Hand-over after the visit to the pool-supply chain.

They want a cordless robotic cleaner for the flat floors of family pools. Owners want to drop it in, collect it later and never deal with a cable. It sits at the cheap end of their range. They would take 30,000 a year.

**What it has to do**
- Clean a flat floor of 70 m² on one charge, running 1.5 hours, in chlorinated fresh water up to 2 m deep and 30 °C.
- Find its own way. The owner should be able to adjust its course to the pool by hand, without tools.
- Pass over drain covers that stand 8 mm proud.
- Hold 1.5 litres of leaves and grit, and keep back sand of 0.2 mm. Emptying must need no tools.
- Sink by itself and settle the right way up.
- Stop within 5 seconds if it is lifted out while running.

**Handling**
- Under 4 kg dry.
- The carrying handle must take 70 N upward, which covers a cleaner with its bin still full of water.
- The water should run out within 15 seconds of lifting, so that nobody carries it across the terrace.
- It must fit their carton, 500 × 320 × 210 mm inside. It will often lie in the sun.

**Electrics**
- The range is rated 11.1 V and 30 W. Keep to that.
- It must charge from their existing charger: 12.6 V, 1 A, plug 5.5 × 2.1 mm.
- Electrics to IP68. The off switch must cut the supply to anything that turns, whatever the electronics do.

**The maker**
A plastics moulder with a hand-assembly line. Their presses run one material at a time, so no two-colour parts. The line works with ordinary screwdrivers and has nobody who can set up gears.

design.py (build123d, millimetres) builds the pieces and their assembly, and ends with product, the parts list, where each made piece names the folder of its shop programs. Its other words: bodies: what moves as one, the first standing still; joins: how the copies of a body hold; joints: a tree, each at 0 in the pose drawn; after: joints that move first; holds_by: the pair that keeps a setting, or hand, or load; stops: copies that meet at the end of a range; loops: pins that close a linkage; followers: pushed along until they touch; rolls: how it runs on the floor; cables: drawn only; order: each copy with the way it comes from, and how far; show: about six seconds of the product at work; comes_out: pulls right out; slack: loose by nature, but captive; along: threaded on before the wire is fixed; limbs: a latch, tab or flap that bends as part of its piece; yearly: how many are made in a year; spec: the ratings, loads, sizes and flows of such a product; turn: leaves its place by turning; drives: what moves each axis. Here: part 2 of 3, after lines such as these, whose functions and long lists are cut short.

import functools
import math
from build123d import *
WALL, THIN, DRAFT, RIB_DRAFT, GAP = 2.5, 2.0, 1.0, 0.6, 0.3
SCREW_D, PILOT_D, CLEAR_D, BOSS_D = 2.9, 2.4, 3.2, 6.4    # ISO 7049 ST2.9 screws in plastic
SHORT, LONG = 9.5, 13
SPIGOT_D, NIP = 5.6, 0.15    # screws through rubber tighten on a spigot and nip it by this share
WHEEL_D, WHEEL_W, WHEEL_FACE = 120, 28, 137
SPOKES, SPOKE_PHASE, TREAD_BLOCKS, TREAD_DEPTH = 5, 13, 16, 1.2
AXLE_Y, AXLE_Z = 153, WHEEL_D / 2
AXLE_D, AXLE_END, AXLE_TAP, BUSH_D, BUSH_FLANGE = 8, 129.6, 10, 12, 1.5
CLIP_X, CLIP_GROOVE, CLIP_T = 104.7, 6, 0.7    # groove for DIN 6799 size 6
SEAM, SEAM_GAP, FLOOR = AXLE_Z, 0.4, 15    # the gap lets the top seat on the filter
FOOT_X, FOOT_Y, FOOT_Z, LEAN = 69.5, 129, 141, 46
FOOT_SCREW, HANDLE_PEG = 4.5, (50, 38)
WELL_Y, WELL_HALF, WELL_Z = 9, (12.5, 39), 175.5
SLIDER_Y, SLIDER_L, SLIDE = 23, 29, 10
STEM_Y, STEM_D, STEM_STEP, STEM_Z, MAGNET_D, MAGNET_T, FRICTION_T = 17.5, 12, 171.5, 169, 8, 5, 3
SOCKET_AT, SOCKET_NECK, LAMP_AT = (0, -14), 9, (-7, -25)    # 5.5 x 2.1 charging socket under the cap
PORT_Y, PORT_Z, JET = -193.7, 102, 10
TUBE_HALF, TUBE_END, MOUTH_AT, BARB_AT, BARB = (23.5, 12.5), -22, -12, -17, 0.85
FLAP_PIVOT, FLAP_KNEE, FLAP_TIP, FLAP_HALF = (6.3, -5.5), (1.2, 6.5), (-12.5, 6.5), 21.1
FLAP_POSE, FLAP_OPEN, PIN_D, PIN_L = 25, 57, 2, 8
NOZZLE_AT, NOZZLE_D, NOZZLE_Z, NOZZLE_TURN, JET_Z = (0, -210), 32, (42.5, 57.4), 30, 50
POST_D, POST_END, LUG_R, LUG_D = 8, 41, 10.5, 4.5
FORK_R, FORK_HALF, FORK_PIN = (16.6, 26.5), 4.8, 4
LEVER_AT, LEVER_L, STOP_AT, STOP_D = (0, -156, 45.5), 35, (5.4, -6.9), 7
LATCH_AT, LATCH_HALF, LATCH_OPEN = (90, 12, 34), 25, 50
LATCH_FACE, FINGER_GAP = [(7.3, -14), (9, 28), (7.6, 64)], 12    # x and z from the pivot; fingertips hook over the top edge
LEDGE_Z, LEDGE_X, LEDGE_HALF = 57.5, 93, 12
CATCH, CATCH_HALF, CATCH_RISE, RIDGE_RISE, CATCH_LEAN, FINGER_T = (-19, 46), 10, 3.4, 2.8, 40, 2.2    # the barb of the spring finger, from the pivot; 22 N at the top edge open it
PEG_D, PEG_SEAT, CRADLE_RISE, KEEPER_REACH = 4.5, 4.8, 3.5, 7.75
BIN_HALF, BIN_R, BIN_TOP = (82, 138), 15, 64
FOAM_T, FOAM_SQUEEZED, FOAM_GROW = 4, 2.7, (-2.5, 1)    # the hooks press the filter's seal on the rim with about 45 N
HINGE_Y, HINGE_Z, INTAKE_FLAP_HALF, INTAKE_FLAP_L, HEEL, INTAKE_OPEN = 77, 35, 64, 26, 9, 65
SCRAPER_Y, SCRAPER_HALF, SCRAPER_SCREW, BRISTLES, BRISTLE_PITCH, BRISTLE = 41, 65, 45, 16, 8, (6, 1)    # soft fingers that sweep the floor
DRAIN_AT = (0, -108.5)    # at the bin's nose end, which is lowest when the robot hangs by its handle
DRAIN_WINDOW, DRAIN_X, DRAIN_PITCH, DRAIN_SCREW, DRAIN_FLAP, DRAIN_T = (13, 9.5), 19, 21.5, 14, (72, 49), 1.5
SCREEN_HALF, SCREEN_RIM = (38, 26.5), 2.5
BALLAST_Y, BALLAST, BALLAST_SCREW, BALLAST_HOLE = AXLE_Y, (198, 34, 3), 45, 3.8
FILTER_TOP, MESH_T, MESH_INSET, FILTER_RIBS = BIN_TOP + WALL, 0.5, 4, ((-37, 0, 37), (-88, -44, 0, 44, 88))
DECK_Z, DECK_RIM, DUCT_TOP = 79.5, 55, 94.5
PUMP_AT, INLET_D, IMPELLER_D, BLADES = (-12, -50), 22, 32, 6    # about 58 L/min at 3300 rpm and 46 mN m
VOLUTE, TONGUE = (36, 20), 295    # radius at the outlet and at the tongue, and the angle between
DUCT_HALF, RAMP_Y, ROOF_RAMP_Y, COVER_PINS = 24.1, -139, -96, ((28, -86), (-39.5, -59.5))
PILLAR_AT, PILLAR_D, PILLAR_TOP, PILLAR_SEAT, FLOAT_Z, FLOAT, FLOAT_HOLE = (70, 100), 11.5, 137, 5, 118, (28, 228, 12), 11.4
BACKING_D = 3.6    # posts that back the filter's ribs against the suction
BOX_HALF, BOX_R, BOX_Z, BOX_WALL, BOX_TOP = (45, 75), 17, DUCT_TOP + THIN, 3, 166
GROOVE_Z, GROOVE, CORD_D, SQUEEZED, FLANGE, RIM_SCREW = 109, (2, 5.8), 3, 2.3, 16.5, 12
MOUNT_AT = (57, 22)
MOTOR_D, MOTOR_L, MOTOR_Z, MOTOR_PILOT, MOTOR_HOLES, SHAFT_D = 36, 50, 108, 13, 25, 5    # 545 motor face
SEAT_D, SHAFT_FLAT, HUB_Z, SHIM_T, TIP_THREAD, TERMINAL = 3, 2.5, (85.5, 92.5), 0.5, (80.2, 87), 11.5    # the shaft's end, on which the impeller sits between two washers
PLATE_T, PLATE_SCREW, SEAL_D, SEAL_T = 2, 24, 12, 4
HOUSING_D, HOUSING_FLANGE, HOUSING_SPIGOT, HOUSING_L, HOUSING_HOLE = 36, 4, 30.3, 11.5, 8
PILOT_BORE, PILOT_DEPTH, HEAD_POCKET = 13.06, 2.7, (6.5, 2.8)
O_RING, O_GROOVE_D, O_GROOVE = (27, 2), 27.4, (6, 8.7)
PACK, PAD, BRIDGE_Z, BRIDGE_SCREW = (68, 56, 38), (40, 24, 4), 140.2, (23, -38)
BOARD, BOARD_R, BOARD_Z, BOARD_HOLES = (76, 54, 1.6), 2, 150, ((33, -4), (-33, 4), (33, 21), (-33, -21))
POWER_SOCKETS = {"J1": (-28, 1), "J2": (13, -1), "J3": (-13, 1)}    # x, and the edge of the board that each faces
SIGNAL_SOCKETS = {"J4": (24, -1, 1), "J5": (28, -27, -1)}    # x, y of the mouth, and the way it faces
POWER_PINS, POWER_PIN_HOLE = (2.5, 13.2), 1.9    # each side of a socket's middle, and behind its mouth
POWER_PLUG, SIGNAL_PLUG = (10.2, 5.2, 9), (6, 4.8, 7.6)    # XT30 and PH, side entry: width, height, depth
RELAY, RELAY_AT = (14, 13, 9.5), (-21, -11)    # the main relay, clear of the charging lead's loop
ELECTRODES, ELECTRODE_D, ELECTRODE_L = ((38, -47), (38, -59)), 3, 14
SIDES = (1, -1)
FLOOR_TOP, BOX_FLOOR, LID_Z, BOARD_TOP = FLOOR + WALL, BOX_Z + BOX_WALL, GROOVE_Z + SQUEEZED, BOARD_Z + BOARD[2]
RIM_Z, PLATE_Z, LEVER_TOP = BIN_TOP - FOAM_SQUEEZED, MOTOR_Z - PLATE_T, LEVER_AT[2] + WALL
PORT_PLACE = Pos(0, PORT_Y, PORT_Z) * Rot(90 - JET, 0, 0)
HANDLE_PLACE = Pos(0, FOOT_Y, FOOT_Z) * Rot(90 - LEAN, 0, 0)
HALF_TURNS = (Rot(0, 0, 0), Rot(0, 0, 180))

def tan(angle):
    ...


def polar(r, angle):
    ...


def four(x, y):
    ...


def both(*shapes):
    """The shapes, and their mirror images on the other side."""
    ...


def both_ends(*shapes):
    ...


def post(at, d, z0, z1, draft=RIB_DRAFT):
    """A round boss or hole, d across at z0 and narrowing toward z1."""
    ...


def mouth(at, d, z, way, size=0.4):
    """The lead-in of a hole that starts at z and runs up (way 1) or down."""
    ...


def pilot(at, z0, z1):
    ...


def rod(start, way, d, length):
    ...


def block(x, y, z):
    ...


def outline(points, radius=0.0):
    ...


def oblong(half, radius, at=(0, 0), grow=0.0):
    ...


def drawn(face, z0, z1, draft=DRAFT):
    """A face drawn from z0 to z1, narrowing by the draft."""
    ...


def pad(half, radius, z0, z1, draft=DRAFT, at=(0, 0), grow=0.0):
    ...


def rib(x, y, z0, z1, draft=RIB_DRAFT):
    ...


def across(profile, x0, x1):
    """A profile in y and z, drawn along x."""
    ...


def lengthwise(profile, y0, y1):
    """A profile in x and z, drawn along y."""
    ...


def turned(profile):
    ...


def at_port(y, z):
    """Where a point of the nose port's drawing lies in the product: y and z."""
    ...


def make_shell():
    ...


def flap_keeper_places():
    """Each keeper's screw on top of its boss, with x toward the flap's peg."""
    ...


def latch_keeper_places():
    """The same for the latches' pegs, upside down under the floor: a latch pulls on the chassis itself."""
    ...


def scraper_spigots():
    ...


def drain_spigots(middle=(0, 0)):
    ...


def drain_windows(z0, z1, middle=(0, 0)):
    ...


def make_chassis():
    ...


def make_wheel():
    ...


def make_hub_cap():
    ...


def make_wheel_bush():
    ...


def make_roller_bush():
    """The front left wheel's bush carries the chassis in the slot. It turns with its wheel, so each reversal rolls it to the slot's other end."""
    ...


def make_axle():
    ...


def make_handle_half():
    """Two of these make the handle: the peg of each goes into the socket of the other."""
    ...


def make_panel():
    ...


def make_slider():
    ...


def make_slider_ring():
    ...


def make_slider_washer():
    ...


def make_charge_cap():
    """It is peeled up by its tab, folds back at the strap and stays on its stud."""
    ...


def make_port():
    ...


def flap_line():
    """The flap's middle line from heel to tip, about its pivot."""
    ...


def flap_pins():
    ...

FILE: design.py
def make_port_flap():
    heel, _, knee, tip = flap_line()
    t = 0.9
    with BuildPart() as flap:
        with BuildSketch(Plane.YZ):
            add(outline([(heel[0], -t + 0.2), (heel[0], t - 0.2), (0.6, t), (knee[0] + 0.6, knee[1] + t), (tip[0], tip[1] + t), (tip[0], tip[1] - t), (knee[0] - 0.6, knee[1] - t), (-2.1, -0.6), (-0.6, -t)]))
            Circle(2.2)
        extrude(amount=FLAP_HALF, both=True)
        add(flap_pins(), mode=Mode.SUBTRACT)
    return flap.part


def nozzle_hole():
    """The hole in the drum's face, by which it floods and drains."""
    return lengthwise(oblong((4.5, 3), 2.9, (0, JET_Z)), -NOZZLE_D, -NOZZLE_D / 2 + 4)


def fork_top():
    """The sloping top of the drum's fork, in y and z."""
    return [(NOZZLE_D / 2 - 1.7, NOZZLE_Z[0] + 2.7), (FORK_R[1], NOZZLE_Z[0] + 2.5)]


def make_steering_nozzle():
    low, high = NOZZLE_Z
    stop = NOZZLE_TURN + math.degrees(math.asin((LUG_D + THIN - 0.2) / 2 / LUG_R))
    with BuildPart() as drum:
        add(post((0, 0), NOZZLE_D, high, low, 1.5))
        chamfer(edges().group_by(Axis.Z)[0], 1)
        for angle in (-56, -42, -28, 28, 42, 56):
            add(Rot(0, 0, angle) * post((0, -NOZZLE_D / 2 + 0.2), 3, high, low + 1.5, 1.5))
        add(post((0, 0), NOZZLE_D - 2 * THIN, high, low + THIN, 1.5), mode=Mode.SUBTRACT)
        add(post((0, 0), POST_D + 4, low + 1, low + 7))
        add(post((0, 0), POST_D + 0.55, low + 8, low - 1), mode=Mode.SUBTRACT)
        add(both_ends(*(Rot(0, 0, s * stop) * rib((LUG_R - 2, NOZZLE_D / 2 - 1), (-THIN / 2, THIN / 2), low + 1, high - 0.5, 0.5) for s in SIDES)))    # fins that meet the stops
        fork = pad((FORK_HALF, 7), 1.5, low + 3, low, 2, (0, FORK_R[1] - 7)) & across([*fork_top(), (FORK_R[1], low), (fork_top()[0][0], low)], -6, 6)
        add(fork.solid())
        add([nozzle_hole(), pad((FORK_PIN / 2 + 0.15, 8), FORK_PIN / 2, low - 0.5, low + 3, at=(0, FORK_R[0] + 8))], mode=Mode.SUBTRACT)
    return drum.part


def make_steering_lever():
    """With the nozzle at one end the post holds the axle square in reverse; at the other it lets it swing all the way."""
    with BuildPart() as lever:
        with BuildSketch(mode=Mode.PRIVATE) as plan:
            add(outline([(-5.5, 0), (5.5, 0), (FORK_PIN / 2 + 0.2, -LEVER_L), (-FORK_PIN / 2 - 0.2, -LEVER_L)]))
            for at, r in (((0, 0), 6), (STOP_AT, STOP_D / 2 + 1.5), ((0, -LEVER_L), FORK_PIN / 2 + 0.3)):
                with Locations(at):
                    Circle(r)
        extrude(plan.sketch, amount=WALL)
        add([post((0, -LEVER_L), FORK_PIN, 0, NOZZLE_Z[0] - LEVER_AT[2]), post(STOP_AT, STOP_D + 0.25, WALL, AXLE_Z + 3 - LEVER_AT[2])])
        add([post((0, 0), SPIGOT_D + GAP, 0, WALL), post(STOP_AT, STOP_D - 3.4, 0, AXLE_Z + 1 - LEVER_AT[2])], mode=Mode.SUBTRACT)
    return lever.part


def latch_face(inset):
    """All behind the latch's outer face, or so far behind it."""
    with BuildSketch() as side:
        with BuildLine():
            arc = ThreePointArc(*((x - inset, z) for x, z in LATCH_FACE))
            Polyline(arc @ 0, (-10, (arc @ 0).Y), (-10, (arc @ 1).Y), arc @ 1)
        make_face()
    return lengthwise(side.face(), -40, 40)


def latch_outline(z0, z1, grow=0.0):
    low, high = LATCH_FACE[0][1], LATCH_FACE[-1][1]
    return Rot(0, 90, 0) * pad(((high - low) / 2 - 0.1, LATCH_HALF), 2, z0, z1, DRAFT, (-(high + low) / 2, 0), grow)


def catch_gaps():
    """The room behind the finger's barb, tapered for a slide from each side."""
    x, z = CATCH
    side = outline([(x, z - 1.2), (x, z), (x + CATCH_RISE * tan(CATCH_LEAN), z + CATCH_RISE), (5.4, z + CATCH_RISE), (5.4, z - 1.2)])
    gap = Rot(90, 0, 0) * drawn(side, 0, LATCH_HALF + 2, -RIB_DRAFT)
    return [gap.mirror(Plane.XZ), gap]


def make_latch():
    """A rigid hook draws the top down on the filter's seal and carries the chassis; a spring finger above it keeps the latch shut."""
    under, tip, top, (x, z) = LEDGE_Z - LATCH_AT[2], BIN_HALF[0] + 4.5 - LATCH_AT[0], LATCH_FACE[-1], CATCH
    with BuildPart() as latch:
        add(latch_outline(0, 12))
        add(latch_face(0), mode=Mode.INTERSECT)
        add(latch_face(WALL), mode=Mode.SUBTRACT)
        add(lengthwise([(top[0] - 1, top[1] + 0.1), (top[0] + 2, top[1] + 0.1), (top[0] + 2, top[1] - 4)], -30, 30), mode=Mode.SUBTRACT)
        add(lengthwise([(4, under - 0.05), (12, under + 0.05), (12, under - 1.7), (4, under - 1.6)], 5 - LATCH_HALF, LATCH_HALF - 5), mode=Mode.SUBTRACT)
        cheek = lengthwise([(0, -PEG_D / 2), (7, -7), (7.5, z - 2), (5, z - 3), (-2, under + 5), (-2, 8), (0, PEG_D / 2)], LATCH_HALF - 3.2, LATCH_HALF - 0.3)
        cheek = cheek.cut(Rot(0, 90, 0) * pad((60, LATCH_HALF - 2.8), 1, -3, 9)).fuse(rod((0, LATCH_HALF - 2.5, 0), (0, 1, 0), PEG_D, 6.8))
        add([cheek, cheek.mirror(Plane.XZ)])    # with the pegs
        add(lengthwise([(7.8, under), (7.8, under + 2.4), (tip, under + 2), (tip, under + 0.9), (tip + 1.5, under + 0.1)], -LEDGE_HALF, LEDGE_HALF))    # hook
        back = z + CATCH_RISE + FINGER_T
        finger = lengthwise([(7, z + 2), (7, back + 0.1), (x - 6, back - 0.3), (x - 6, z + 3), (x - 0.8, z), (x + 1, z), (x + 3, z + 2)], -12, 12)
        add((finger & Rot(0, 90, 0) * pad((60, CATCH_HALF), 1, 8, x - 7)).solid())
        add(lengthwise([(5.1, z - 2), (7, z - 2.5), (7, z + 7), (5.1, z + CATCH_RISE + 1.7)], 0.3 - LATCH_HALF, LATCH_HALF - 0.3))
        add(catch_gaps(), mode=Mode.SUBTRACT)
        for k in range(3):
            a, b, foot = 11.5 - 1.9 * k, 21.5 - 4.4 * k, -11.5 + 4 * k
            vee = outline([(-a, foot), (a, foot), (b, 2.5), (b - 2.1, 2.5), (a - 0.8, foot + 1.8), (0.8 - a, foot + 1.8), (2.1 - b, 2.5), (-b, 2.5)])
            add(across(vee, 5, 12).cut(latch_face(0.7)), mode=Mode.SUBTRACT)
    return latch.part


def keeper(rise):
    """A plate with a tongue that shuts a peg in its slot; the peg's axis lies so far from the plate."""
    with BuildPart() as plate:
        add(pad((6.7, 4.2), 1.5, 0, WALL, 2, (2.6, 0)))
        add(rib((KEEPER_REACH - 1.4, KEEPER_REACH + 1.4), (-PEG_SEAT / 2 + 0.15, PEG_SEAT / 2 - 0.15), 0, PEG_SEAT / 2 - rise))
        add(post((0, 0), CLEAR_D + 0.1, WALL, 0), mode=Mode.SUBTRACT)
    return plate.part


def make_flap_keeper():
    return keeper(CRADLE_RISE)


def make_latch_keeper():
    return keeper(LATCH_AT[2] - FLOOR)


# ---------------------------------------------------------------- intakes and filter

def make_intake_flap():
    with BuildPart() as flap:
        add(pad((INTAKE_FLAP_HALF, (INTAKE_FLAP_L + HEEL) / 2), 2, -THIN / 2, THIN / 2, 0, (0, (INTAKE_FLAP_L - HEEL) / 2)))
        for s in SIDES:
            add(rod((s * (INTAKE_FLAP_HALF - 8), 0, 0), (s, 0, 0), PEG_D, 11.8))
    return flap.part


def make_scraper():
    with BuildPart() as scraper:
        add(pad((SCRAPER_HALF, 6.5), 0.8, 0, -WALL, 2, (0, 1.5)))
        with Locations((0, 6.5, 0)), GridLocations(BRISTLE_PITCH, 0, BRISTLES, 1):
            add(rib((-BRISTLE[0] / 2, BRISTLE[0] / 2), (-BRISTLE[1] / 2, BRISTLE[1] / 2), -WALL, -FLOOR))
        add([post((s * SCRAPER_SCREW, 0), SPIGOT_D + 0.2, -WALL, 0) for s in SIDES], mode=Mode.SUBTRACT)
    return scraper.part


def make_drain_flap():
    """Held along its middle: suction shuts both wings, and the bin's water opens them in air."""
    with BuildPart() as flap:
        with BuildSketch():
            RectangleRounded(*DRAIN_FLAP, 4)
            with Locations(*(at[:2] for at in drain_spigots())):
                Circle(SPIGOT_D / 2 + 0.1, mode=Mode.SUBTRACT)
        extrude(amount=DRAIN_T)
    return flap.part


def make_drain_mesh():
    with BuildPart() as mesh:
        with BuildSketch():
            add(oblong(SCREEN_HALF, 6, grow=-SCREEN_RIM))
            with Locations(*(at[:2] for at in drain_spigots())):
                Circle(BOSS_D / 2 + 0.2, mode=Mode.SUBTRACT)
        extrude(amount=MESH_T)
    return mesh.part


def make_drain_screen():
    """Its rim is cemented to the bin's floor, and its bars clamp the mesh there."""
    with BuildPart() as screen:
        add(pad(SCREEN_HALF, 6, 0, WALL))
        add([pad(SCREEN_HALF, 6, 0, MESH_T, grow=0.2 - SCREEN_RIM), *drain_windows(WALL, 0)], mode=Mode.SUBTRACT)
        add([post(at, BOSS_D + 0.6, WALL, 0) for at in drain_spigots()], mode=Mode.SUBTRACT)
    return screen.part


def make_ballast():
    with BuildPart() as plate:
        with BuildSketch():
            RectangleRounded(BALLAST[0], BALLAST[1], 5)
            with GridLocations(2 * BALLAST_SCREW, 0, 2, 1):
                Circle(BALLAST_HOLE / 2, mode=Mode.SUBTRACT)
        extrude(amount=BALLAST[2])
    return plate.part


def filter_windows():
    xs, ys = ([-half + 8.7, *ribs, half - 8.7] for half, ribs in zip(BIN_HALF, FILTER_RIBS))
    return [pad(((x1 - x0) / 2 - 1.1, (y1 - y0) / 2 - 1.1), 5, -WALL - 3, 0, 2, ((x0 + x1) / 2, (y0 + y1) / 2)) for x0, x1 in zip(xs, xs[1:]) for y0, y1 in zip(ys, ys[1:])]


def make_filter_frame():
    """Its top, where the mesh lies, is at z = 0."""
    with BuildPart() as frame:
        add(pad(BIN_HALF, BIN_R, 0, -WALL, grow=1))
        add(pad(BIN_HALF, BIN_R, -WALL, -WALL - 8, 2, grow=-2.2))
        add(pad(BIN_HALF, BIN_R, -WALL - 9, -WALL, 2, grow=-3.9), mode=Mode.SUBTRACT)
        add(pad(BIN_HALF, BIN_R, -WALL, -WALL - 2, 2, grow=-7.6))
        add([*filter_windows(), Pos(0, 0, -MESH_T) * make_filter_mesh()], mode=Mode.SUBTRACT)
    return frame.part


def make_filter_seal():
    """A ring of soft sponge, stretched round the frame's skirt."""
    with BuildPart() as seal:
        with BuildSketch():
            add(oblong(BIN_HALF, BIN_R, grow=FOAM_GROW[1]))
            add(oblong(BIN_HALF, BIN_R, grow=FOAM_GROW[0]), mode=Mode.SUBTRACT)
        extrude(amount=FOAM_T)
    return seal.part


def make_filter_mesh():
    with BuildPart() as mesh:
        with BuildSketch():
            add(oblong(BIN_HALF, BIN_R, grow=-MESH_INSET))
        extrude(amount=MESH_T)
    return mesh.part


# ---------------------------------------------------------------- pumps

def volute_outline(grow):
    """The front pump's spiral and its duct to the nose, seen from above."""
    def spiral(angle):
        x, y = polar(VOLUTE[0] + (VOLUTE[1] - VOLUTE[0]) * angle / TONGUE + grow, angle)
        return PUMP_AT[0] + x, PUMP_AT[1] + y
    last, half = TONGUE - (12 if grow else 0), DUCT_HALF + grow
    with BuildSketch() as plan:
        with BuildLine():
            for k in range(3):
                ThreePointArc(*(spiral(last * (k + part) / 3) for part in (0, 0.5, 1)))
            Polyline(spiral(last), (spiral(last)[0] + (0 if grow else 0.8), spiral(last)[1] - 2), (-half, RAMP_Y), (-half, PORT_Y), (half, PORT_Y), (half, RAMP_Y), spiral(0))
        make_face()
    return plan.face()


def duct_lines():
    """The duct's floor and roof in y and z, from the middle of the deck to the port."""
    side = TUBE_HALF[1] + 0.25
    floor = [(0, DECK_Z), (RAMP_Y, DECK_Z), at_port(-side, TUBE_END - 1), at_port(-side, MOUTH_AT)]
    roof = [(0, DUCT_TOP), (ROOF_RAMP_Y, DUCT_TOP), at_port(side, TUBE_END - 1), at_port(side, MOUTH_AT)]
    return floor, roof


def duct_underside():
    return [(y, z - WALL) for y, z in duct_lines()[0][:-1]] + [at_port(-TUBE_HALF[1] - 0.25 - WALL, MOUTH_AT)]


def duct():
    floor, roof = duct_lines()
    with BuildPart() as channel:
        add(drawn(volute_outline(THIN + 0.4), DECK_Z - WALL, 118, RIB_DRAFT))
        add(across(duct_underside() + roof[::-1], -70, 70), mode=Mode.INTERSECT)
        for at in COVER_PINS:
            add([post(at, 4.6, DECK_Z - 1, DUCT_TOP), post(at, 2.6, DUCT_TOP, DUCT_TOP + THIN)])
        water = drawn(volute_outline(0), 118, DECK_Z - 1, 0.5) & across([*floor, at_port(-TUBE_HALF[1] - 0.25, 5), (PORT_Y, 120), (0, 120)], -70, 70)
        add(water.solid(), mode=Mode.SUBTRACT)
        catch = at_port(-7.3, BARB_AT - 0.04), at_port(-8.2, BARB_AT - 5.2)
        add(across([*catch, (catch[1][0] + 4, 120), (catch[0][0] - 0.3, 120)], -30, 30), mode=Mode.SUBTRACT)
    return channel.part


def pillars():
    """Each hollow pillar of the deck: place, diameter at the top, height of the top."""
    return [(at, PILLAR_D, PILLAR_TOP) for at in four(*PILLAR_AT)] + [(at, PILLAR_D, BOX_Z) for at in four(*MOUNT_AT)]


def deck_room():
    """All that is hollow under the deck."""
    rooms = [pad(BIN_HALF, BIN_R, DECK_RIM - 1, FILTER_TOP, grow=1.55), pad(BIN_HALF, BIN_R, FILTER_TOP - 1, DECK_Z - WALL, grow=-1.7)]
    rooms += both_ends(rib((-DUCT_HALF - 3.4, DUCT_HALF + 3.4), (-BIN_HALF[1] - 12, -BIN_HALF[1] - 0.1), DECK_RIM - 1, DECK_Z - WALL))
    for at, d, top in pillars():
        rooms += [post(at, d - 2 * THIN + 2 * (top - DECK_Z + 1) * tan(DRAFT), DECK_Z - WALL - 1, top - WALL, DRAFT), post(at, CLEAR_D + 0.3, top - WALL - 1, top)]
    return rooms


def make_pump_deck():
    with BuildPart() as deck:
        add(pad(BIN_HALF, BIN_R, DECK_RIM, FILTER_TOP + WALL, grow=4.2))
        add(pad(BIN_HALF, BIN_R, FILTER_TOP, DECK_Z, grow=1.1))
        ledge = [(BIN_HALF[0] + 3, DECK_RIM), (LEDGE_X, DECK_RIM), (LEDGE_X, LEDGE_Z - 1), (LEDGE_X - 1.5, LEDGE_Z), (BIN_HALF[0] + 3, LEDGE_Z)]
        add(both(lengthwise(ledge, LATCH_AT[1] - LEDGE_HALF - 1, LATCH_AT[1] + LEDGE_HALF + 1)))
        x, z = LATCH_AT[0] + CATCH[0] + 0.2 + RIDGE_RISE * tan(CATCH_LEAN), LATCH_AT[2] + CATCH[1] + RIDGE_RISE
        ridge = [(x - (z - DECK_Z) * tan(CATCH_LEAN), DECK_Z), (x, z), (x + 0.8, z), (x + 7, DECK_Z)]
        add(both(lengthwise(ridge, LATCH_AT[1] - CATCH_HALF - 2, LATCH_AT[1] + CATCH_HALF + 2)))    # the latch's finger rides 1.7 mm up over this
        add(both_ends(duct()))
        add([post(at, d + 2 * (top - DECK_Z + 1) * tan(DRAFT), DECK_Z - 1, top, DRAFT) for at, d, top in pillars()])
        add([rib((x - 0.9, x + 0.9), (y - math.copysign(5.5, y), y - math.copysign(13, y)), DECK_Z - 1, FLOAT_Z, 0.5) for x, y in four(*PILLAR_AT)])
        add(deck_room(), mode=Mode.SUBTRACT)
        add([post((x, y), BACKING_D, DECK_Z - WALL, FILTER_TOP + 0.2, DRAFT) for x in FILTER_RIBS[0] for y in FILTER_RIBS[1]])
        with BuildSketch(mode=Mode.PRIVATE) as inlet:
            Circle(INLET_D / 2)
            with PolarLocations(INLET_D / 4, 3):
                Rectangle(INLET_D / 2 + 1, THIN, mode=Mode.SUBTRACT)
        add(both_ends(*(Pos(*PUMP_AT) * drawn(face, DECK_Z - WALL, DECK_Z, 0) for face in inlet.faces())), mode=Mode.SUBTRACT)
    return deck.part


def make_duct_cover():
    roof = duct_lines()[1]
    with BuildPart() as cover:
        with BuildSketch(Plane.XY.offset(DUCT_TOP - 1)):
            add(volute_outline(THIN + 0.2))
            with Locations(*COVER_PINS):
                Circle(5)
                Circle(1.4, mode=Mode.SUBTRACT)
            with Locations(PUMP_AT):
                Circle(IMPELLER_D / 2 + 1.5, mode=Mode.SUBTRACT)
        extrude(amount=30)
        add(across(roof + [(y, z + THIN) for y, z in roof[::-1]], -70, 70), mode=Mode.INTERSECT)
    return cover.part


def shaft_flat(grow, z0, z1):
    return post((0, 0), SEAT_D + 2 * grow, z0, z1, 0).cut(block((SHAFT_FLAT - SEAT_D / 2 + grow, 5), (-5, 5), (z0 - 1, z1 + 1)))


def make_impeller():
    r, (low, high) = IMPELLER_D / 2, HUB_Z
    with BuildPart() as impeller:
        add(post((0, 0), IMPELLER_D, high, high - THIN))
        add(post((0, 0), 8.4, high - 1, low, 2))
        with BuildSketch(mode=Mode.PRIVATE) as blade:
            with BuildLine():
                back = ThreePointArc(polar(9.5, 0), polar(12, 18.5), polar(r - 1.7, 37))    # swept back to about 22 degrees at the tip
                face = ThreePointArc(polar(10.7, -6), polar(13.3, 14), polar(r - 0.3, 34))
                Line(back @ 0, face @ 0)
                Line(back @ 1, face @ 1)
            make_face()
        with PolarLocations(0, BLADES):
            add(drawn(blade.face(), high - 1, DECK_Z + 0.8, RIB_DRAFT))
        add([shaft_flat(0.015, low, high), mouth((0, 0), SEAT_D, high, -1, 0.2)], mode=Mode.SUBTRACT)
    return impeller.part


def make_float():
    with BuildPart() as foam:
        with BuildSketch():
            RectangleRounded(FLOAT[0], FLOAT[1], 8)
            with GridLocations(0, 2 * PILLAR_AT[1], 1, 2):
                Circle(FLOAT_HOLE / 2, mode=Mode.SUBTRACT)
        extrude(amount=FLOAT[2])
    return foam.part


# ---------------------------------------------------------------- sealed unit

def box_pad(grow, z0, z1, draft=DRAFT):
    return pad(BOX_HALF, BOX_R, z0, z1, draft, grow=grow)


def rim_screws():
    x, y = (half + RIM_SCREW for half in BOX_HALF)
    corner = [half - BOX_R + d for half, d in zip(BOX_HALF, polar(BOX_R + RIM_SCREW, 45))]
    return [(x, 0), (-x, 0), (0, y), (0, -y), *four(x, 44), *four(*corner)]


def plate_screws():
    return [(PUMP_AT[0] + s * PLATE_SCREW, PUMP_AT[1]) for s in SIDES]


def make_box_base():
    plate, collar = PLATE_Z, PLATE_Z - HOUSING_FLANGE
    with BuildPart() as base:
        add(box_pad(BOX_WALL, GROOVE_Z - 1, BOX_Z))
        add(box_pad(FLANGE, GROOVE_Z, GROOVE_Z - BOX_WALL))
        add(box_pad(GROOVE[1] + THIN, GROOVE_Z, LID_Z))
        add(box_pad(GROOVE[1], LID_Z, GROOVE_Z), mode=Mode.SUBTRACT)
        add(box_pad(GROOVE[0], GROOVE_Z, LID_Z + 3))
        add(box_pad(0.2, LID_Z + 3, BOX_FLOOR), mode=Mode.SUBTRACT)
        add([boss for at in rim_screws() for boss in (post(at, BOSS_D + 0.3, GROOVE_Z - 1, BOX_FLOOR), post(at, BOSS_D + 0.3, GROOVE_Z, LID_Z))])
        add([post(at, BOSS_D + 1, GROOVE_Z - 1, BOX_Z) for at in four(*MOUNT_AT)])
        seats = [post(PUMP_AT, HOUSING_D, BOX_FLOOR, collar), post(PUMP_AT, IMPELLER_D + 2.6, BOX_Z, DUCT_TOP)]
        seats += [post(at, BOSS_D + 0.2, BOX_FLOOR, plate) for at in (*plate_screws(), BRIDGE_SCREW)]
        seats += [rib((PACK[0] / 2 + GAP, PACK[0] / 2 + GAP + THIN), (-12, 12), BOX_FLOOR, plate), rib((-30, 8), (-PACK[1] / 2 - GAP - THIN, -PACK[1] / 2 - GAP), BOX_FLOOR, plate - 2)]
        add(both_ends(*seats) + [post(at, ELECTRODE_D + 4, BOX_FLOOR, plate - 2) for at in ELECTRODES])
        holes = [post(PUMP_AT, HOUSING_SPIGOT + GAP, collar, DUCT_TOP, 0.5), post(PUMP_AT, HOUSING_SPIGOT + 1.6, collar, collar - 2, 20)]
        holes += [pilot(at, plate, plate - 8.1) for at in (*plate_screws(), BRIDGE_SCREW)]
        holes = both_ends(*holes) + [pilot(at, LID_Z, BOX_FLOOR + 1) for at in rim_screws()] + [pilot(at, BOX_Z, GROOVE_Z - 1.5) for at in four(*MOUNT_AT)]
        add(holes + [post(at, ELECTRODE_D + 0.22, BOX_Z, plate) for at in ELECTRODES], mode=Mode.SUBTRACT)
    return base.part


def box_dome(wall):
    dome = box_pad(GROOVE[0] + GAP + BOX_WALL - wall, LID_Z - bool(wall), BOX_TOP - wall, 2)
    return dome.fillet(6 - wall, dome.edges().group_by(Axis.Z)[-1])


def make_box_cover():
    with BuildPart() as cover:
        add(box_dome(0))
        add(box_pad(FLANGE, LID_Z, LID_Z + BOX_WALL))
        add([box_dome(BOX_WALL), post(SOCKET_AT, 8.3, BOX_TOP, BOX_TOP - BOX_WALL)], mode=Mode.SUBTRACT)
        add([post(at, CLEAR_D + 0.1, LID_Z + BOX_WALL, LID_Z) for at in rim_screws()], mode=Mode.SUBTRACT)
    return cover.part


def make_box_gasket():
    middle = sum(GROOVE) / 2
    with BuildPart() as gasket:
        with BuildSketch(Plane.XZ):
            with Locations((BOX_HALF[0] + middle, 0)):
                Circle(CORD_D / 2)
        sweep(path=oblong(BOX_HALF, BOX_R, grow=middle).outer_wire())
    return gasket.part


def housing_bore():
    """The housing's bore from the top, r and z: the motor's pilot, a lead-in, and the seat of both seals."""
    seat = -PILOT_DEPTH - 2 * SEAL_T
    return [(PILOT_BORE / 2 + 0.4, 0), (PILOT_BORE / 2, -0.4), (PILOT_BORE / 2, -PILOT_DEPTH), (SEAL_D / 2, -PILOT_DEPTH - 1), (SEAL_D / 2, seat), (HOUSING_HOLE / 2, seat)]


def make_seal_housing():
    r, groove, (d, depth) = HOUSING_SPIGOT / 2, O_GROOVE_D / 2, HEAD_POCKET
    with BuildPart() as housing:
        with BuildSketch(Plane.XZ):
            with BuildLine():
                Polyline(*housing_bore(), (HOUSING_HOLE / 2, -HOUSING_L), (r - 0.5, -HOUSING_L), (r, 1 - HOUSING_L), (r, -O_GROOVE[1]), (groove, -O_GROOVE[1]), (groove, -O_GROOVE[0]), (r, -O_GROOVE[0]),
                         (r, -HOUSING_FLANGE), (HOUSING_D / 2, -HOUSING_FLANGE), (HOUSING_D / 2, -0.3), (HOUSING_D / 2 - 0.3, 0), close=True)
            make_face()
        revolve(axis=Axis.Z)
        with GridLocations(0, MOTOR_HOLES, 1, 2):    # room for the heads of the motor's screws
            add(turned([(0, 0), (d / 2, 0), (d / 2, -depth), (0, -depth - d / 2 / tan(59))]), mode=Mode.SUBTRACT)
    return housing.part


def plate_outline():
    return [(-PLATE_SCREW - 5.5, -5), (-7, -18.5), (7, -18.5), (PLATE_SCREW + 5.5, -5), (PLATE_SCREW + 5.5, 5), (7, 18.5), (-7, 18.5), (-PLATE_SCREW - 5.5, 5)]


def plate_holes():
    return [(MOTOR_PILOT + 0.15, (0, 0)), *((3.4, (0, s * MOTOR_HOLES / 2)) for s in SIDES), *((CLEAR_D, (s * PLATE_SCREW, 0)) for s in SIDES)]


def make_motor_plate():
    with BuildPart() as plate:
        with BuildSketch():
            add(outline(plate_outline(), 4))
            for d, at in plate_holes():
                with Locations(at):
                    Circle(d / 2, mode=Mode.SUBTRACT)
        extrude(amount=PLATE_T)
    return plate.part


def bridge_leg():
    """The side view of the bridge's leg and foot, in y and z."""
    y, foot = -PACK[1] / 2 - 0.6, PLATE_Z
    return [(y + 2, BRIDGE_Z + WALL), (y + 2, BRIDGE_Z), (y + 0.3, BRIDGE_Z), (y - 0.3, foot), (BRIDGE_SCREW[1] - 4.5, foot), (BRIDGE_SCREW[1] - 4.45, foot + THIN), (y - 0.3 - WALL, foot + THIN), (y + 0.3 - WALL, BRIDGE_Z + WALL)]


def make_battery_bridge():
    with BuildPart() as bridge:
        add(pad((BOARD[0] / 2, PACK[1] / 2 + 0.3), 4, BRIDGE_Z, BRIDGE_Z + WALL))
        leg = across(bridge_leg(), 5, 40) & rib((BRIDGE_SCREW[0] - 8, BRIDGE_SCREW[0] + 10), (-50, -20), PLATE_Z, BOARD_Z)
        add(both_ends(leg.solid()))
        add([post(at, BOSS_D + 0.2, BRIDGE_Z + 1, BOARD_Z) for at in BOARD_HOLES])
        add([pilot(at, BOARD_Z, BRIDGE_Z + 1.2) for at in BOARD_HOLES] + both_ends(post(BRIDGE_SCREW, CLEAR_D + 0.1, MOTOR_Z, PLATE_Z)), mode=Mode.SUBTRACT)
    return bridge.part


def make_battery_pad():
    with BuildPart() as foam:
        with BuildSketch():
            RectangleRounded(PAD[0], PAD[1], 4)
        extrude(amount=PAD[2])
    return foam.part


def make_control_board():
    with BuildPart() as board:
        with BuildSketch():
            RectangleRounded(BOARD[0], BOARD[1], BOARD_R)
            with Locations(*BOARD_HOLES):
                Circle(CLEAR_D / 2, mode=Mode.SUBTRACT)
            with Locations(*((x + s * POWER_PINS[0], e * (BOARD[1] / 2 - POWER_PINS[1])) for x, e in POWER_SOCKETS.values() for s in SIDES)):
                Circle(POWER_PIN_HOLE / 2, mode=Mode.SUBTRACT)
        extrude(amount=BOARD[2])
    return board.part


def electrode_profile():
    r = ELECTRODE_D / 2
    return [(0, -1.5), (2.4, -1.5), (2.7, -1.2), (2.7, 0), (r, 0), (r, ELECTRODE_L - 0.4), (r - 0.3, ELECTRODE_L), (0, ELECTRODE_L)]


def make_electrode():
    with BuildPart() as pin:
        with BuildSketch(Plane.XZ):
            add(outline(electrode_profile()))
        revolve(axis=Axis.Z)
    return pin.part


# ---------------------------------------------------------------- bought parts

def make_motor_can():
    with BuildPart() as can:
        add([post((0, 0), MOTOR_D, 0, MOTOR_L, 0), post((0, 0), MOTOR_PILOT, -4.5, MOTOR_L + 3.5, 0)])
        add([block((-2, 2), (s * TERMINAL - 0.4, s * TERMINAL + 0.4), (MOTOR_L, MOTOR_L + 3.5)) for s in SIDES])
        add([post((0, 0), 24.6, 7, MOTOR_L - 8, 0), post((0, 0), SHAFT_D + 0.06, -5, MOTOR_L + 2, 0)], mode=Mode.SUBTRACT)
        add([post((0, s * MOTOR_HOLES / 2), 3, 0, 5, 0) for s in SIDES], mode=Mode.SUBTRACT)
    return can.part


def make_motor_rotor():
    shoulder, r = HUB_Z[1] + SHIM_T - MOTOR_Z, SHAFT_D / 2
    with BuildPart() as rotor:
        add(turned([(0, shoulder), (r - 0.35, shoulder), (r, shoulder + 1), (r, MOTOR_L + 1.5), (0, MOTOR_L + 1.5)]))    # the cone leads the seals on; thread and flat pass clear of their lips
        add([post((0, 0), 23.6, 7.1, MOTOR_L - 8.1, 0), shaft_flat(0, TIP_THREAD[0] - MOTOR_Z, shoulder)])
    return rotor.part


def make_ring(bore, outside, height):
    with BuildPart() as washer:
        with BuildSketch():
            Circle(outside / 2)
            Circle(bore / 2, mode=Mode.SUBTRACT)
        extrude(amount=height)
    return washer.part


def make_shaft_seal():
    with BuildPart() as seal:
        with BuildSketch(Plane.XZ):
            add(outline([(SEAL_D / 2 + 0.12, 0), (SEAL_D / 2 + 0.12, SEAL_T), (3.1, SEAL_T), (SHAFT_D / 2 - 0.2, 1.2), (3.1, 0.4), (3.8, 0.4), (3.8, 2.8), (5, 2.8), (5, 0)]))
        revolve(axis=Axis.Z)
    return seal.part


def make_o_ring(bore, cord):
    with BuildPart() as o_ring:
        Torus((bore + cord) / 2, cord / 2)
    return o_ring.part


def make_screw(d, length, head_d, head_h, point):
    """A pan-head screw with a cross recess."""
    with BuildPart() as screw:
        with BuildSketch(Plane.XZ):
            tip = 0.3 if point > d / 2 else d / 2 - point
            add(outline([(0, -length), (tip, -length), (d / 2, point - length), (d / 2, 0), (head_d / 2, 0), (head_d / 2, head_h * 0.55), (head_d * 0.32, head_h), (0, head_h)]))
        revolve(axis=Axis.Z)
        with BuildSketch(Plane.XY.offset(head_h)):
            Rectangle(d, d / 4)
            Rectangle(d / 4, d)
        extrude(amount=-head_h / 2, mode=Mode.SUBTRACT)
    return screw.part


def make_lock_nut():
    with BuildPart() as nut:
        with BuildSketch():
            RegularPolygon(2.75, 6, major_radius=False)
        extrude(amount=2.4)
        add(post((0, 0), 5.2, 2.4, 4, 14))
        add(post((0, 0), 3, 0, 4, 0), mode=Mode.SUBTRACT)
    return nut.part


def make_e_clip():
    with BuildPart() as clip:
        with BuildSketch():
            Circle(6)
            Circle(CLIP_GROOVE / 2, mode=Mode.SUBTRACT)
            add(outline([(0, -2.65), (2, -2.65), (7, -3.6), (7, 3.6), (2, 2.65), (0, 2.65)]), mode=Mode.SUBTRACT)
        extrude(amount=CLIP_T)
    return clip.part


def make_pin(d, length):
    with BuildPart() as pin:
        Cylinder(d / 2, length, align=(Align.CENTER, Align.CENTER, Align.MIN))
        chamfer(edges().filter_by(GeomType.CIRCLE), 0.2)
    return pin.part


def make_battery():
    with BuildPart() as pack:
        with BuildSketch(Plane.YZ):
            with Locations((0, PACK[2] / 2)):
                RectangleRounded(PACK[1], PACK[2], 9)
        extrude(amount=PACK[0] / 2, both=True)
    return pack.part

def make_charge_socket():
    with BuildPart() as socket:
        add([post((0, 0), 12, 0, 2, 0), post((0, 0), SOCKET_NECK, 2, 7, 0), post((0, 0), 8, 0, -8, 0)])
        add([block((s * 2 - 0.3, s * 2 + 0.3), (-1, 1), (-11, -8)) for s in SIDES])
        add(post((0, 0), 5.6, 7, -3, 0), mode=Mode.SUBTRACT)
        add(post((0, 0), 2.1, -3, 5, 0))
    return socket.part


def make_socket_nut():
    with BuildPart() as nut:
        with BuildSketch():
            RegularPolygon(5.5, 6, major_radius=False)
            Circle(4, mode=Mode.SUBTRACT)
        extrude(amount=2)
    return nut.part


def make_board_socket(width, height, depth):
    """A side-entry socket; its mouth is at y = 0 and faces +y. One corner of the mouth is filled, as its key."""
    with BuildPart() as socket:
        add(block((-width / 2, width / 2), (-depth, 0), (0, height)))
        add(lengthwise(plug_section(width, height, 0.8), 2 - depth, 0), mode=Mode.SUBTRACT)
    return socket.part


def make_relay():
    with BuildPart() as relay:
        add(block((-RELAY[0] / 2, RELAY[0] / 2), (-RELAY[1] / 2, RELAY[1] / 2), (0, RELAY[2])))
        chamfer(edges().group_by(Axis.Z)[-1], 0.4)
    return relay.part


def plug_section(width, height, inset):
    x, top = width / 2 - inset, height - inset
    return [(-x, inset), (x, inset), (x, top - 1.2), (x - 1.2, top), (-x, top)]


def make_plug(width, height, depth):
    with BuildPart() as plug:
        add(lengthwise(plug_section(width, height, 0.78), 2 - depth, 0))
        add(block((-width / 2, width / 2), (0, depth - 2), (0.2, height)))
    return plug.part


# ---------------------------------------------------------------- places

FLIP = Rot(180, 0, 0)
HUBS = [Pos(s * WHEEL_FACE, e * AXLE_Y, AXLE_Z) * Rot(0, 0, 90 - 90 * s) * Rot(0, 90, 0) * Rot(0, 0, 180 + SPOKE_PHASE) for e in (-1, 1) for s in SIDES]
PORTS = [turn * PORT_PLACE for turn in HALF_TURNS]
FLAP_HINGES = [port * Pos(0, *FLAP_PIVOT) for port in PORTS]
PUMPS = [turn * Pos(*PUMP_AT) for turn in HALF_TURNS]
LATCHES = [Pos(s * LATCH_AT[0], *LATCH_AT[1:]) * Rot(0, 0, 90 - 90 * s) for s in SIDES]
POWER_PLACES = [Pos(x, e * BOARD[1] / 2, BOARD_TOP) * Rot(0, 0, 90 - 90 * e) for x, e in POWER_SOCKETS.values()]
SIGNAL_PLACES = [Pos(x, y, BOARD_TOP) * Rot(0, 0, 90 - 90 * e) for x, y, e in SIGNAL_SOCKETS.values()]
AXLE_TIP = AXLE_END - WHEEL_FACE

if __name__ == "__main__":
    short_screw, long_screw = (make_screw(SCREW_D, length, 5.5, 2.4, 2.3) for length in (SHORT, LONG))
    wheel, hub_cap, wheel_bush, axle, e_clip = make_wheel(), make_hub_cap(), make_wheel_bush(), make_axle(), make_e_clip()
    handle_half, port, port_flap, latch = make_handle_half(), make_port(), make_port_flap(), make_latch()
    flap_keeper, latch_keeper = make_flap_keeper(), make_latch_keeper()
    intake_flap, scraper, ballast, duct_cover, foam = make_intake_flap(), make_scraper(), make_ballast(), make_duct_cover(), make_float()
    impeller, can, rotor, motor_plate, seal, electrode = make_impeller(), make_motor_can(), make_motor_rotor(), make_motor_plate(), make_shaft_seal(), make_electrode()
    flap_pin, lock_nut, motor_screw, axle_screw = make_pin(PIN_D, PIN_L), make_lock_nut(), make_screw(3, 6, 5.6, 2.4, 0.35), make_screw(4, 8, 8, 3.1, 0.5)
    thrust_washer, end_washer, small_washer, shim = make_ring(8.4, 16, 1.6), make_ring(4.3, 16, 1), make_ring(3.2, 9, 0.8), make_ring(3.2, 7, SHIM_T)
    housing, housing_ring = make_seal_housing(), make_o_ring(*O_RING)
    power_socket, power_plug, signal_socket, signal_plug = (make(*size) for size in (POWER_PLUG, SIGNAL_PLUG) for make in (make_board_socket, make_plug))
    assembly = Compound(children=[
        make_chassis(),  # Chassis-1
        make_shell(),  # Shell-1
        *[hub * wheel for hub in HUBS],  # Wheel
        *[hub * hub_cap for hub in HUBS],  # Hub cap
        HUBS[0] * make_roller_bush(),  # Roller bush-1
        *[hub * wheel_bush for hub in HUBS[1:]],  # Wheel bush
        *[Pos(0, e * AXLE_Y, AXLE_Z) * Rot(0, 90, 0) * axle for e in (-1, 1)],  # Axle
        *[hub * Pos(0, 0, CLIP_X - WHEEL_FACE) * Rot(0, 0, -180 - SPOKE_PHASE) * Rot(0, 0, 180) * e_clip for hub in HUBS[1:]],  # Axle clip
        *[hub * Pos(0, 0, CLIP_X + CLIP_T + 0.2 - WHEEL_FACE) * thrust_washer for hub in HUBS[1:]],  # Thrust washer
        *[hub * Pos(0, 0, AXLE_TIP) * end_washer for hub in HUBS],  # End washer
        *[hub * Pos(0, 0, AXLE_TIP + 1) * axle_screw for hub in HUBS],  # Axle screw
        *[place * latch for place in LATCHES],  # Latch
        *[turn * Pos(0, -HINGE_Y, HINGE_Z) * intake_flap for turn in HALF_TURNS],  # Intake flap
        *[place * flap_keeper for place in flap_keeper_places()],  # Flap keeper
        *[place * latch_keeper for place in latch_keeper_places()],  # Latch keeper
        *[place * Pos(0, 0, WALL) * short_screw for place in flap_keeper_places() + latch_keeper_places()],  # Keeper screw
        *[turn * Pos(0, SCRAPER_Y, FLOOR) * scraper for turn in HALF_TURNS],  # Scraper
        *[Pos(*at) * FLIP * small_washer for at in scraper_spigots()],  # Scraper washer
        *[Pos(*at) * FLIP * Pos(0, 0, 0.8) * short_screw for at in scraper_spigots()],  # Scraper screw
        *[Pos(0, e * BALLAST_Y, FLOOR - BALLAST[2]) * ballast for e in SIDES],  # Ballast
        *[Pos(x, y, FLOOR - BALLAST[2]) * FLIP * short_screw for x, y in four(BALLAST_SCREW, BALLAST_Y)],  # Ballast screw
        Pos(*DRAIN_AT, FLOOR - DRAIN_T) * make_drain_flap(),  # Drain flap-1
        *[Pos(*at) * FLIP * small_washer for at in drain_spigots(DRAIN_AT)],  # Drain washer
        *[Pos(*at) * FLIP * Pos(0, 0, 0.8) * short_screw for at in drain_spigots(DRAIN_AT)],  # Drain screw
        Pos(*DRAIN_AT, FLOOR_TOP) * make_drain_mesh(),  # Drain mesh-1
        Pos(*DRAIN_AT, FLOOR_TOP) * make_drain_screen(),  # Drain screen-1
        Pos(*NOZZLE_AT) * make_steering_nozzle(),  # Steering nozzle-1
        Pos(*NOZZLE_AT, (POST_END + NOZZLE_Z[0]) / 2) * make_o_ring(POST_D, 2),  # Nozzle O-ring-1
        Pos(*NOZZLE_AT, POST_END) * FLIP * make_ring(3.2, 12, 1),  # Nozzle washer-1
        Pos(*NOZZLE_AT, POST_END - 1) * FLIP * short_screw,  # Nozzle screw-1
        Pos(*LEVER_AT) * make_steering_lever(),  # Steering lever-1
        Pos(*LEVER_AT[:2], LEVER_TOP + GAP) * small_washer,  # Lever washer-1
        Pos(*LEVER_AT[:2], LEVER_TOP + GAP + 0.8) * short_screw,  # Lever screw-1
        Pos(0, 0, FILTER_TOP) * make_filter_frame(),  # Filter frame-1
        Pos(0, 0, (RIM_Z + BIN_TOP - FOAM_T) / 2) * make_filter_seal(),  # Filter seal-1
        Pos(0, 0, FILTER_TOP - MESH_T) * make_filter_mesh(),  # Filter mesh-1
        *[HANDLE_PLACE * Rot(0, turn, 0) * handle_half for turn in (0, 180)],  # Handle half
        *[HANDLE_PLACE * Pos(x, -WALL, z) * Rot(90, 0, 0) * long_screw for x, z in four(FOOT_X, FOOT_SCREW)],  # Handle screw
        make_panel(),  # Panel-1
        Pos(0, SLIDER_Y, WELL_Z) * make_slider(),  # Slider-1
        Pos(0, STEM_Y, STEM_STEP - WALL) * make_slider_ring(),  # Slider ring-1
        Pos(0, STEM_Y, STEM_STEP) * make_slider_washer(),  # Slider washer-1
        Pos(0, STEM_Y, STEM_Z) * make_pin(MAGNET_D, MAGNET_T),  # Magnet-1
        Pos(*SOCKET_AT, WELL_Z) * make_charge_cap(),  # Charge cap-1
        *[place * port for place in PORTS],  # Port
        *[hinge * Rot(-pose, 0, 0) * port_flap for hinge, pose in zip(FLAP_HINGES, (FLAP_POSE, 0))],  # Port flap
        *[hinge * Pos(s * (TUBE_HALF[0] + 0.1), 0, 0) * Rot(0, -90 * s, 0) * flap_pin for hinge in FLAP_HINGES for s in SIDES],  # Flap pin
        make_pump_deck(),  # Pump deck-1
        *[turn * duct_cover for turn in HALF_TURNS],  # Duct cover
        *[Pos(s * PILLAR_AT[0], 0, FLOAT_Z) * foam for s in SIDES],  # Float
        *[Pos(x, y, PILLAR_TOP - WALL) * FLIP * long_screw for x, y in four(*PILLAR_AT)],  # Deck screw
        *[Pos(x, y, BOX_Z - WALL) * FLIP * long_screw for x, y in four(*MOUNT_AT)],  # Mount screw
        make_box_base(),  # Box base-1
        make_box_cover(),  # Box cover-1
        Pos(0, 0, GROOVE_Z + SQUEEZED / 2) * make_box_gasket(),  # Box gasket-1
        *[Pos(x, y, LID_Z + BOX_WALL) * long_screw for x, y in rim_screws()],  # Rim screw
        *[pump * Pos(0, 0, MOTOR_Z) * can for pump in PUMPS],  # Motor stator
        *[pump * Pos(0, 0, MOTOR_Z) * rotor for pump in PUMPS],  # Motor rotor
        *[pump * Pos(0, 0, PLATE_Z) * motor_plate for pump in PUMPS],  # Motor plate
        *[pump * Pos(0, s * MOTOR_HOLES / 2, PLATE_Z) * FLIP * motor_screw for pump in PUMPS for s in SIDES],  # Motor screw
        *[pump * Pos(s * PLATE_SCREW, 0, MOTOR_Z) * short_screw for pump in PUMPS for s in SIDES],  # Plate screw
        *[pump * Pos(0, 0, PLATE_Z) * housing for pump in PUMPS],  # Seal housing
        *[pump * Pos(0, 0, PLATE_Z - sum(O_GROOVE) / 2) * housing_ring for pump in PUMPS],  # Housing O-ring
        *[pump * Pos(0, 0, PLATE_Z - PILOT_DEPTH - k * SEAL_T) * seal for k in (2, 1) for pump in PUMPS],  # Shaft seal
        *[pump * Pos(0, 0, z) * shim for z in (HUB_Z[1], HUB_Z[0] - SHIM_T) for pump in PUMPS],  # Impeller washer
        *[pump * impeller for pump in PUMPS],  # Impeller
        *[pump * Pos(0, 0, HUB_Z[0] - SHIM_T) * FLIP * lock_nut for pump in PUMPS],  # Impeller nut
        *[Pos(x, y, BOX_Z) * electrode for x, y in ELECTRODES],  # Electrode
        Pos(0, 0, BOX_FLOOR) * make_battery(),  # Battery pack-1
        Pos(0, 0, BOX_FLOOR + PACK[2]) * make_battery_pad(),  # Battery pad-1
        make_battery_bridge(),  # Battery bridge-1
        *[turn * Pos(*BRIDGE_SCREW, MOTOR_Z) * short_screw for turn in HALF_TURNS],  # Bridge screw
        Pos(0, 0, BOARD_Z) * make_control_board(),  # Control board-1
        Pos(*RELAY_AT, BOARD_TOP) * make_relay(),  # Relay-1
        *[Pos(x, y, BOARD_TOP) * short_screw for x, y in BOARD_HOLES],  # Board screw
        *[place * power_socket for place in POWER_PLACES],  # Power socket
        *[place * power_plug for place in POWER_PLACES],  # Power plug
        *[place * signal_socket for place in SIGNAL_PLACES],  # Signal socket
        *[place * signal_plug for place in SIGNAL_PLACES],  # Signal plug
        Pos(*SOCKET_AT, BOX_TOP) * make_charge_socket(),  # Charging socket-1
        Pos(*SOCKET_AT, BOX_TOP - BOX_WALL - 2) * make_socket_nut(),  # Socket nut-1
    ])


# ---------------------------------------------------------------- product

UP, DOWN, X_WAY, Y_WAY = [0, 0, 1], [0, 0, -1], [1, 0, 0], [0, 1, 0]
GREY, BLACK, DARK, STAINLESS = "#74777a plastic", "#252729 plastic", "#404244 plastic", "stainless steel"
WHEELS = ["front left wheel", "front right wheel", "rear left wheel", "rear right wheel"]
ENDS = ["nose", "tail"]
MOTOR = "brushed DC motor 545, 12 V 35 W, 3600 rpm at 50 mN m, ball bearings, self-resetting thermal protector, ground stainless 5 shaft stepped to 3 with flat and M3 tip"


def copies(name, *numbers):
    """Copies by their numbers; one number n gives the first n."""
    return [f"{name}-{k}" for k in (range(1, numbers[0] + 1) if len(numbers) == 1 else numbers)]


def made(name, material, finish, **more):
    return {name: {"folder": name.lower().replace(" ", "_"), "material": material, "finish": finish, **more}}


def stainless(standard, *names):
    return {name: {"bought": standard, "material": "stainless steel 316", "finish": STAINLESS} for name in names}


def put(names, way=UP, travel=30, **more):
    return {"put": names if isinstance(names, list) else [names], "from": [round(v, 4) for v in way], "travel": travel, **more}


def group(name, first, *steps):
    return {"group": name, "steps": [{"put": [first]}, *steps]}


def point(place, *local):
    return list((place * Pos(*local)).position) if local else list(place.position)


def lead(d, colour, *points):
    """A wire in the sealed unit: each point is x, y, z and the way it runs there."""
    return {"d": d, "finish": colour + " plastic", "through": [["top", list(p[:3]), list(p[3:])] for p in points]}


def motor_leads(e):
    """From the plug at the board's edge over the can to the two tags; e is 1 for the nose pump."""
    x, y, z, tag = POWER_SOCKETS["J2"][0], -BOARD[1] / 2 - POWER_PLUG[2] + 2, BOARD_TOP + POWER_PLUG[1] / 2, MOTOR_Z + MOTOR_L + 2
    ways = [[(x - 2.5, y, z, 0, -1, 0), (x, -44, 157, 0, -1, 0.4), (5, -49, tag, -1, 0.3, 0), (PUMP_AT[0] + 2, PUMP_AT[1] + TERMINAL, tag, -1, 0.2, 0)],
            [(x + 2.5, y, z, 0, -1, 0), (x + 4, -50, 157, 0, -1, 0.3), (6, -61, tag, -1, -0.1, 0), (PUMP_AT[0] + 2, PUMP_AT[1] - TERMINAL, tag, -1, 0, 0)]]
    return [lead(1.7, colour, *((e * p[0], e * p[1], p[2], e * p[3], e * p[4], p[5]) for p in way)) for colour, way in zip(("black", "red"), ways)]


def battery_leads():
    x, y, z = POWER_SOCKETS["J1"][0], BOARD[1] / 2 + POWER_PLUG[2] - 2, BOARD_TOP + POWER_PLUG[1] / 2
    return [lead(1.7, colour, (-PACK[0] / 2, 15, 118 + 3 * s, -1, 0.6, 0), (-40.5, 28, 119 + 3 * s, 0, 1, 0.1), (-37 + s, 52 - 2 * s, 136, 0.2, 0.2, 1), (x + 2.5 * s, y + 8, z - 1, 0.1, -1, 0.3), (x + 2.5 * s, y, z, 0, -1, 0))
            for colour, s in (("red", -1), ("black", 1))]


def signal_leads():
    (cx, cy, _), (ex, ey, _) = SIGNAL_SOCKETS.values()
    back, z, lug = SIGNAL_PLUG[2] - 2, BOARD_TOP + SIGNAL_PLUG[1] / 2, BOX_TOP - 10
    charge = [lead(1.1, colour, (cx + s, cy + back, z, 0, 1, 0), (cx - 10, 20 + s, 160, -1, 0, 0), (-22, 20 + s, 160, -1, 0, 0), (-30 - s, 12, 160, 0, -1, 0), (-20, 4.5 - s, 160, 1, 0, 0),
                   (SOCKET_AT[0] - 2 * s, -5, 158, 0, -1, -0.3), (SOCKET_AT[0] - 2 * s, SOCKET_AT[1] + 1, lug, 0, -1, 0))
              for colour, s in (("red", 1), ("black", -1))]    # the loop lets the cover be laid aside
    sense = [lead(1.1, "blue", (ex + s, ey - back, z, 0, -1, 0), (ex + 5, y + 1, 144, 0.2, -0.2, -1), (x, y, BOX_Z + ELECTRODE_L, 0, 0, -1)) for (x, y), s in zip(ELECTRODES, SIDES)]
    return charge + sense


JETS = [list((place * Pos(0, 0, 1)).position - place.position) for place in PORTS]
LEAN_WAY, HANDLE_FACE = [0, *polar(1, 90 - LEAN)], [0, *polar(1, 180 - LEAN)]
BUSHES = ["Roller bush-1", *copies("Wheel bush", 3)]
WAY_OUT, FINGER_ROOT = [X_WAY, [-1, 0, 0]] * 2, (4.8, 0, CATCH[1] + CATCH_RISE + 1)

product = {
    "name": "Cordless robotic pool cleaner",
    "yearly": 30000,
    "pieces": {
        **made("Shell", "ASA", GREY), **made("Handle half", "ASA", GREY), **made("Hub cap", "PP", "#8d9093 plastic"),
        **made("Chassis", "ABS", BLACK), **made("Wheel", "PP", BLACK), **made("Wheel bush", "acetal (POM)", "white plastic"), **made("Roller bush", "acetal (POM)", BLACK),
        **made("Axle", "stainless steel 316", STAINLESS, threads=[{"male": False, "d": 4, "pitch": 0.7, "from": [0, 0, s * AXLE_END], "to": [0, 0, s * (AXLE_END - AXLE_TAP)]} for s in SIDES]),
        **made("Latch", "acetal (POM)", DARK),
        **made("Flap keeper", "acetal (POM)", BLACK), **made("Latch keeper", "acetal (POM)", BLACK),
        **made("Intake flap", "ABS", DARK), **made("Scraper", "TPE", "black rubber"), **made("Drain flap", "silicone", "grey rubber"),    # the TPE is of 55 Shore A
        **made("Drain screen", "ABS", BLACK), **made("Drain mesh", "fabric", "white"), **made("Filter seal", "foam", "black"),
        **made("Ballast", "stainless steel 316", STAINLESS), **made("Float", "foam", "black"),    # all foam is closed-cell: PE or EVA, the filter's seal EPDM sponge
        **made("Steering nozzle", "acetal (POM)", BLACK), **made("Steering lever", "ABS", BLACK),
        **made("Filter frame", "PP", "#2f6fb0 plastic"), **made("Filter mesh", "fabric", "white"),    # the fabric is polyester mesh of 180 micrometres
        **made("Panel", "ASA", BLACK), **made("Slider", "ASA", "#2a241a plastic"), **made("Slider ring", "ASA", BLACK), **made("Slider washer", "foam", "black"),
        **made("Charge cap", "silicone", "#3d3219 rubber"),    # translucent: the lamps shine through it
        **made("Port", "ASA", BLACK), **made("Port flap", "ASA", BLACK),
        **made("Pump deck", "ABS", DARK), **made("Duct cover", "ABS", DARK), **made("Impeller", "PP-GF30", "#e2571e plastic"),
        **made("Box base", "PC-ABS", DARK), **made("Box cover", "PC", "clear"), **made("Box gasket", "silicone", "#c0452e rubber"),
        **made("Seal housing", "aluminium 6061-T6", "black anodised aluminium"),    # heat paste lies on both faces of the motor plate, and grease between the seals
        **made("Motor plate", "galvanised steel DX51D", "zinc steel"), **made("Battery bridge", "ABS", BLACK), **made("Battery pad", "foam", "black"),
        **made("Control board", "FR4", "green"), **made("Electrode", "stainless steel 316", STAINLESS),    # potted in epoxy; bought in with its lead spot-welded on
        **stainless("TAPPING 2.9x9.5", "Keeper screw", "Scraper screw", "Ballast screw", "Drain screw", "Nozzle screw", "Lever screw", "Plate screw", "Bridge screw", "Board screw"),
        **stainless("TAPPING 2.9x13", "Handle screw", "Deck screw", "Mount screw", "Rim screw"),
        **stainless("ISO7045 M4x8", "Axle screw"), **stainless("ISO7045 M3x6", "Motor screw"), **stainless("ISO10511 M3", "Impeller nut"),    # axle and motor screws are set with threadlocker
        **stainless("ISO7089 M8", "Thrust washer"), **stainless("mudguard washer 4.3 x 16 x 1", "End washer"), **stainless("large washer ISO 7093 M3", "Drain washer", "Scraper washer", "Lever washer"),
        **stainless("mudguard washer 3.2 x 12 x 1", "Nozzle washer"), **stainless("DIN6799 6", "Axle clip"), **stainless("knurled pin 2 x 8", "Flap pin"), **stainless("ISO7089 M3", "Impeller washer"),
        "Nozzle O-ring": {"bought": "ORING 8x2", "material": "rubber EPDM"}, "Housing O-ring": {"bought": "ORING 27x2", "material": "rubber EPDM"},
        "Magnet": {"bought": "MAGNET 8x5"},    # N42, epoxy-coated against the water
        "Shaft seal": {"bought": "rubber-cased radial shaft seal 5 x 12 x 4, FKM, with stainless spring", "material": "rubber FKM", "finish": "black rubber", "grams": 0.7},
        "Motor stator": {"bought": MOTOR, "finish": "zinc steel", "grams": 115,
                         "threads": [{"male": False, "d": 3, "pitch": 0.5, "from": [0, s * MOTOR_HOLES / 2, 0], "to": [0, s * MOTOR_HOLES / 2, 5]} for s in SIDES]},
        "Motor rotor": {"bought": MOTOR, "finish": STAINLESS, "grams": 65,
                        "threads": [{"male": True, "d": 3, "pitch": 0.5, "from": [0, 0, TIP_THREAD[1] - MOTOR_Z], "to": [0, 0, TIP_THREAD[0] - MOTOR_Z]}]},
        "Battery pack": {"bought": "lithium-ion battery pack 3S2P 18650, 11.1 V 5.2 Ah 15 A, with protection board, balancing and thermistor that stops charging over 45 C and discharge over 60 C", "finish": "#2a62b8 plastic", "grams": 295},
        "Power socket": {"bought": "XT30PW board socket, keyed, 15 A", "finish": "yellow plastic", "grams": 1.2},
        "Power plug": {"bought": "XT30U cable plug, keyed, 15 A", "finish": "yellow plastic", "grams": 1},
        "Signal socket": {"bought": "JST PH 2-pin side-entry board socket, keyed, 2 A", "finish": "white plastic", "grams": 0.2},
        "Signal plug": {"bought": "JST PH 2-pin cable plug, keyed, 2 A", "finish": "white plastic", "grams": 0.1},
        "Relay": {"bought": "sealed automotive board relay 14 x 13 x 9.5, 12 V 225 ohm coil, make contact 20 A at 14 V DC for motor loads", "finish": "black plastic", "grams": 4},
        "Charging socket": {"bought": "sealed DC panel socket 5.5 x 2.1, IP68, 3 A, M8 x 0.75, with bonded seal", "finish": "nickel", "grams": 5,
                            "threads": [{"male": True, "d": 8, "pitch": 0.75, "from": [0, 0, 0], "to": [0, 0, -8]}]},
        "Socket nut": {"bought": "panel nut M8 x 0.75", "finish": "nickel", "grams": 1, "threads": [{"male": False, "d": 8, "pitch": 0.75, "from": [0, 0, 0], "to": [0, 0, 2]}]},
    },
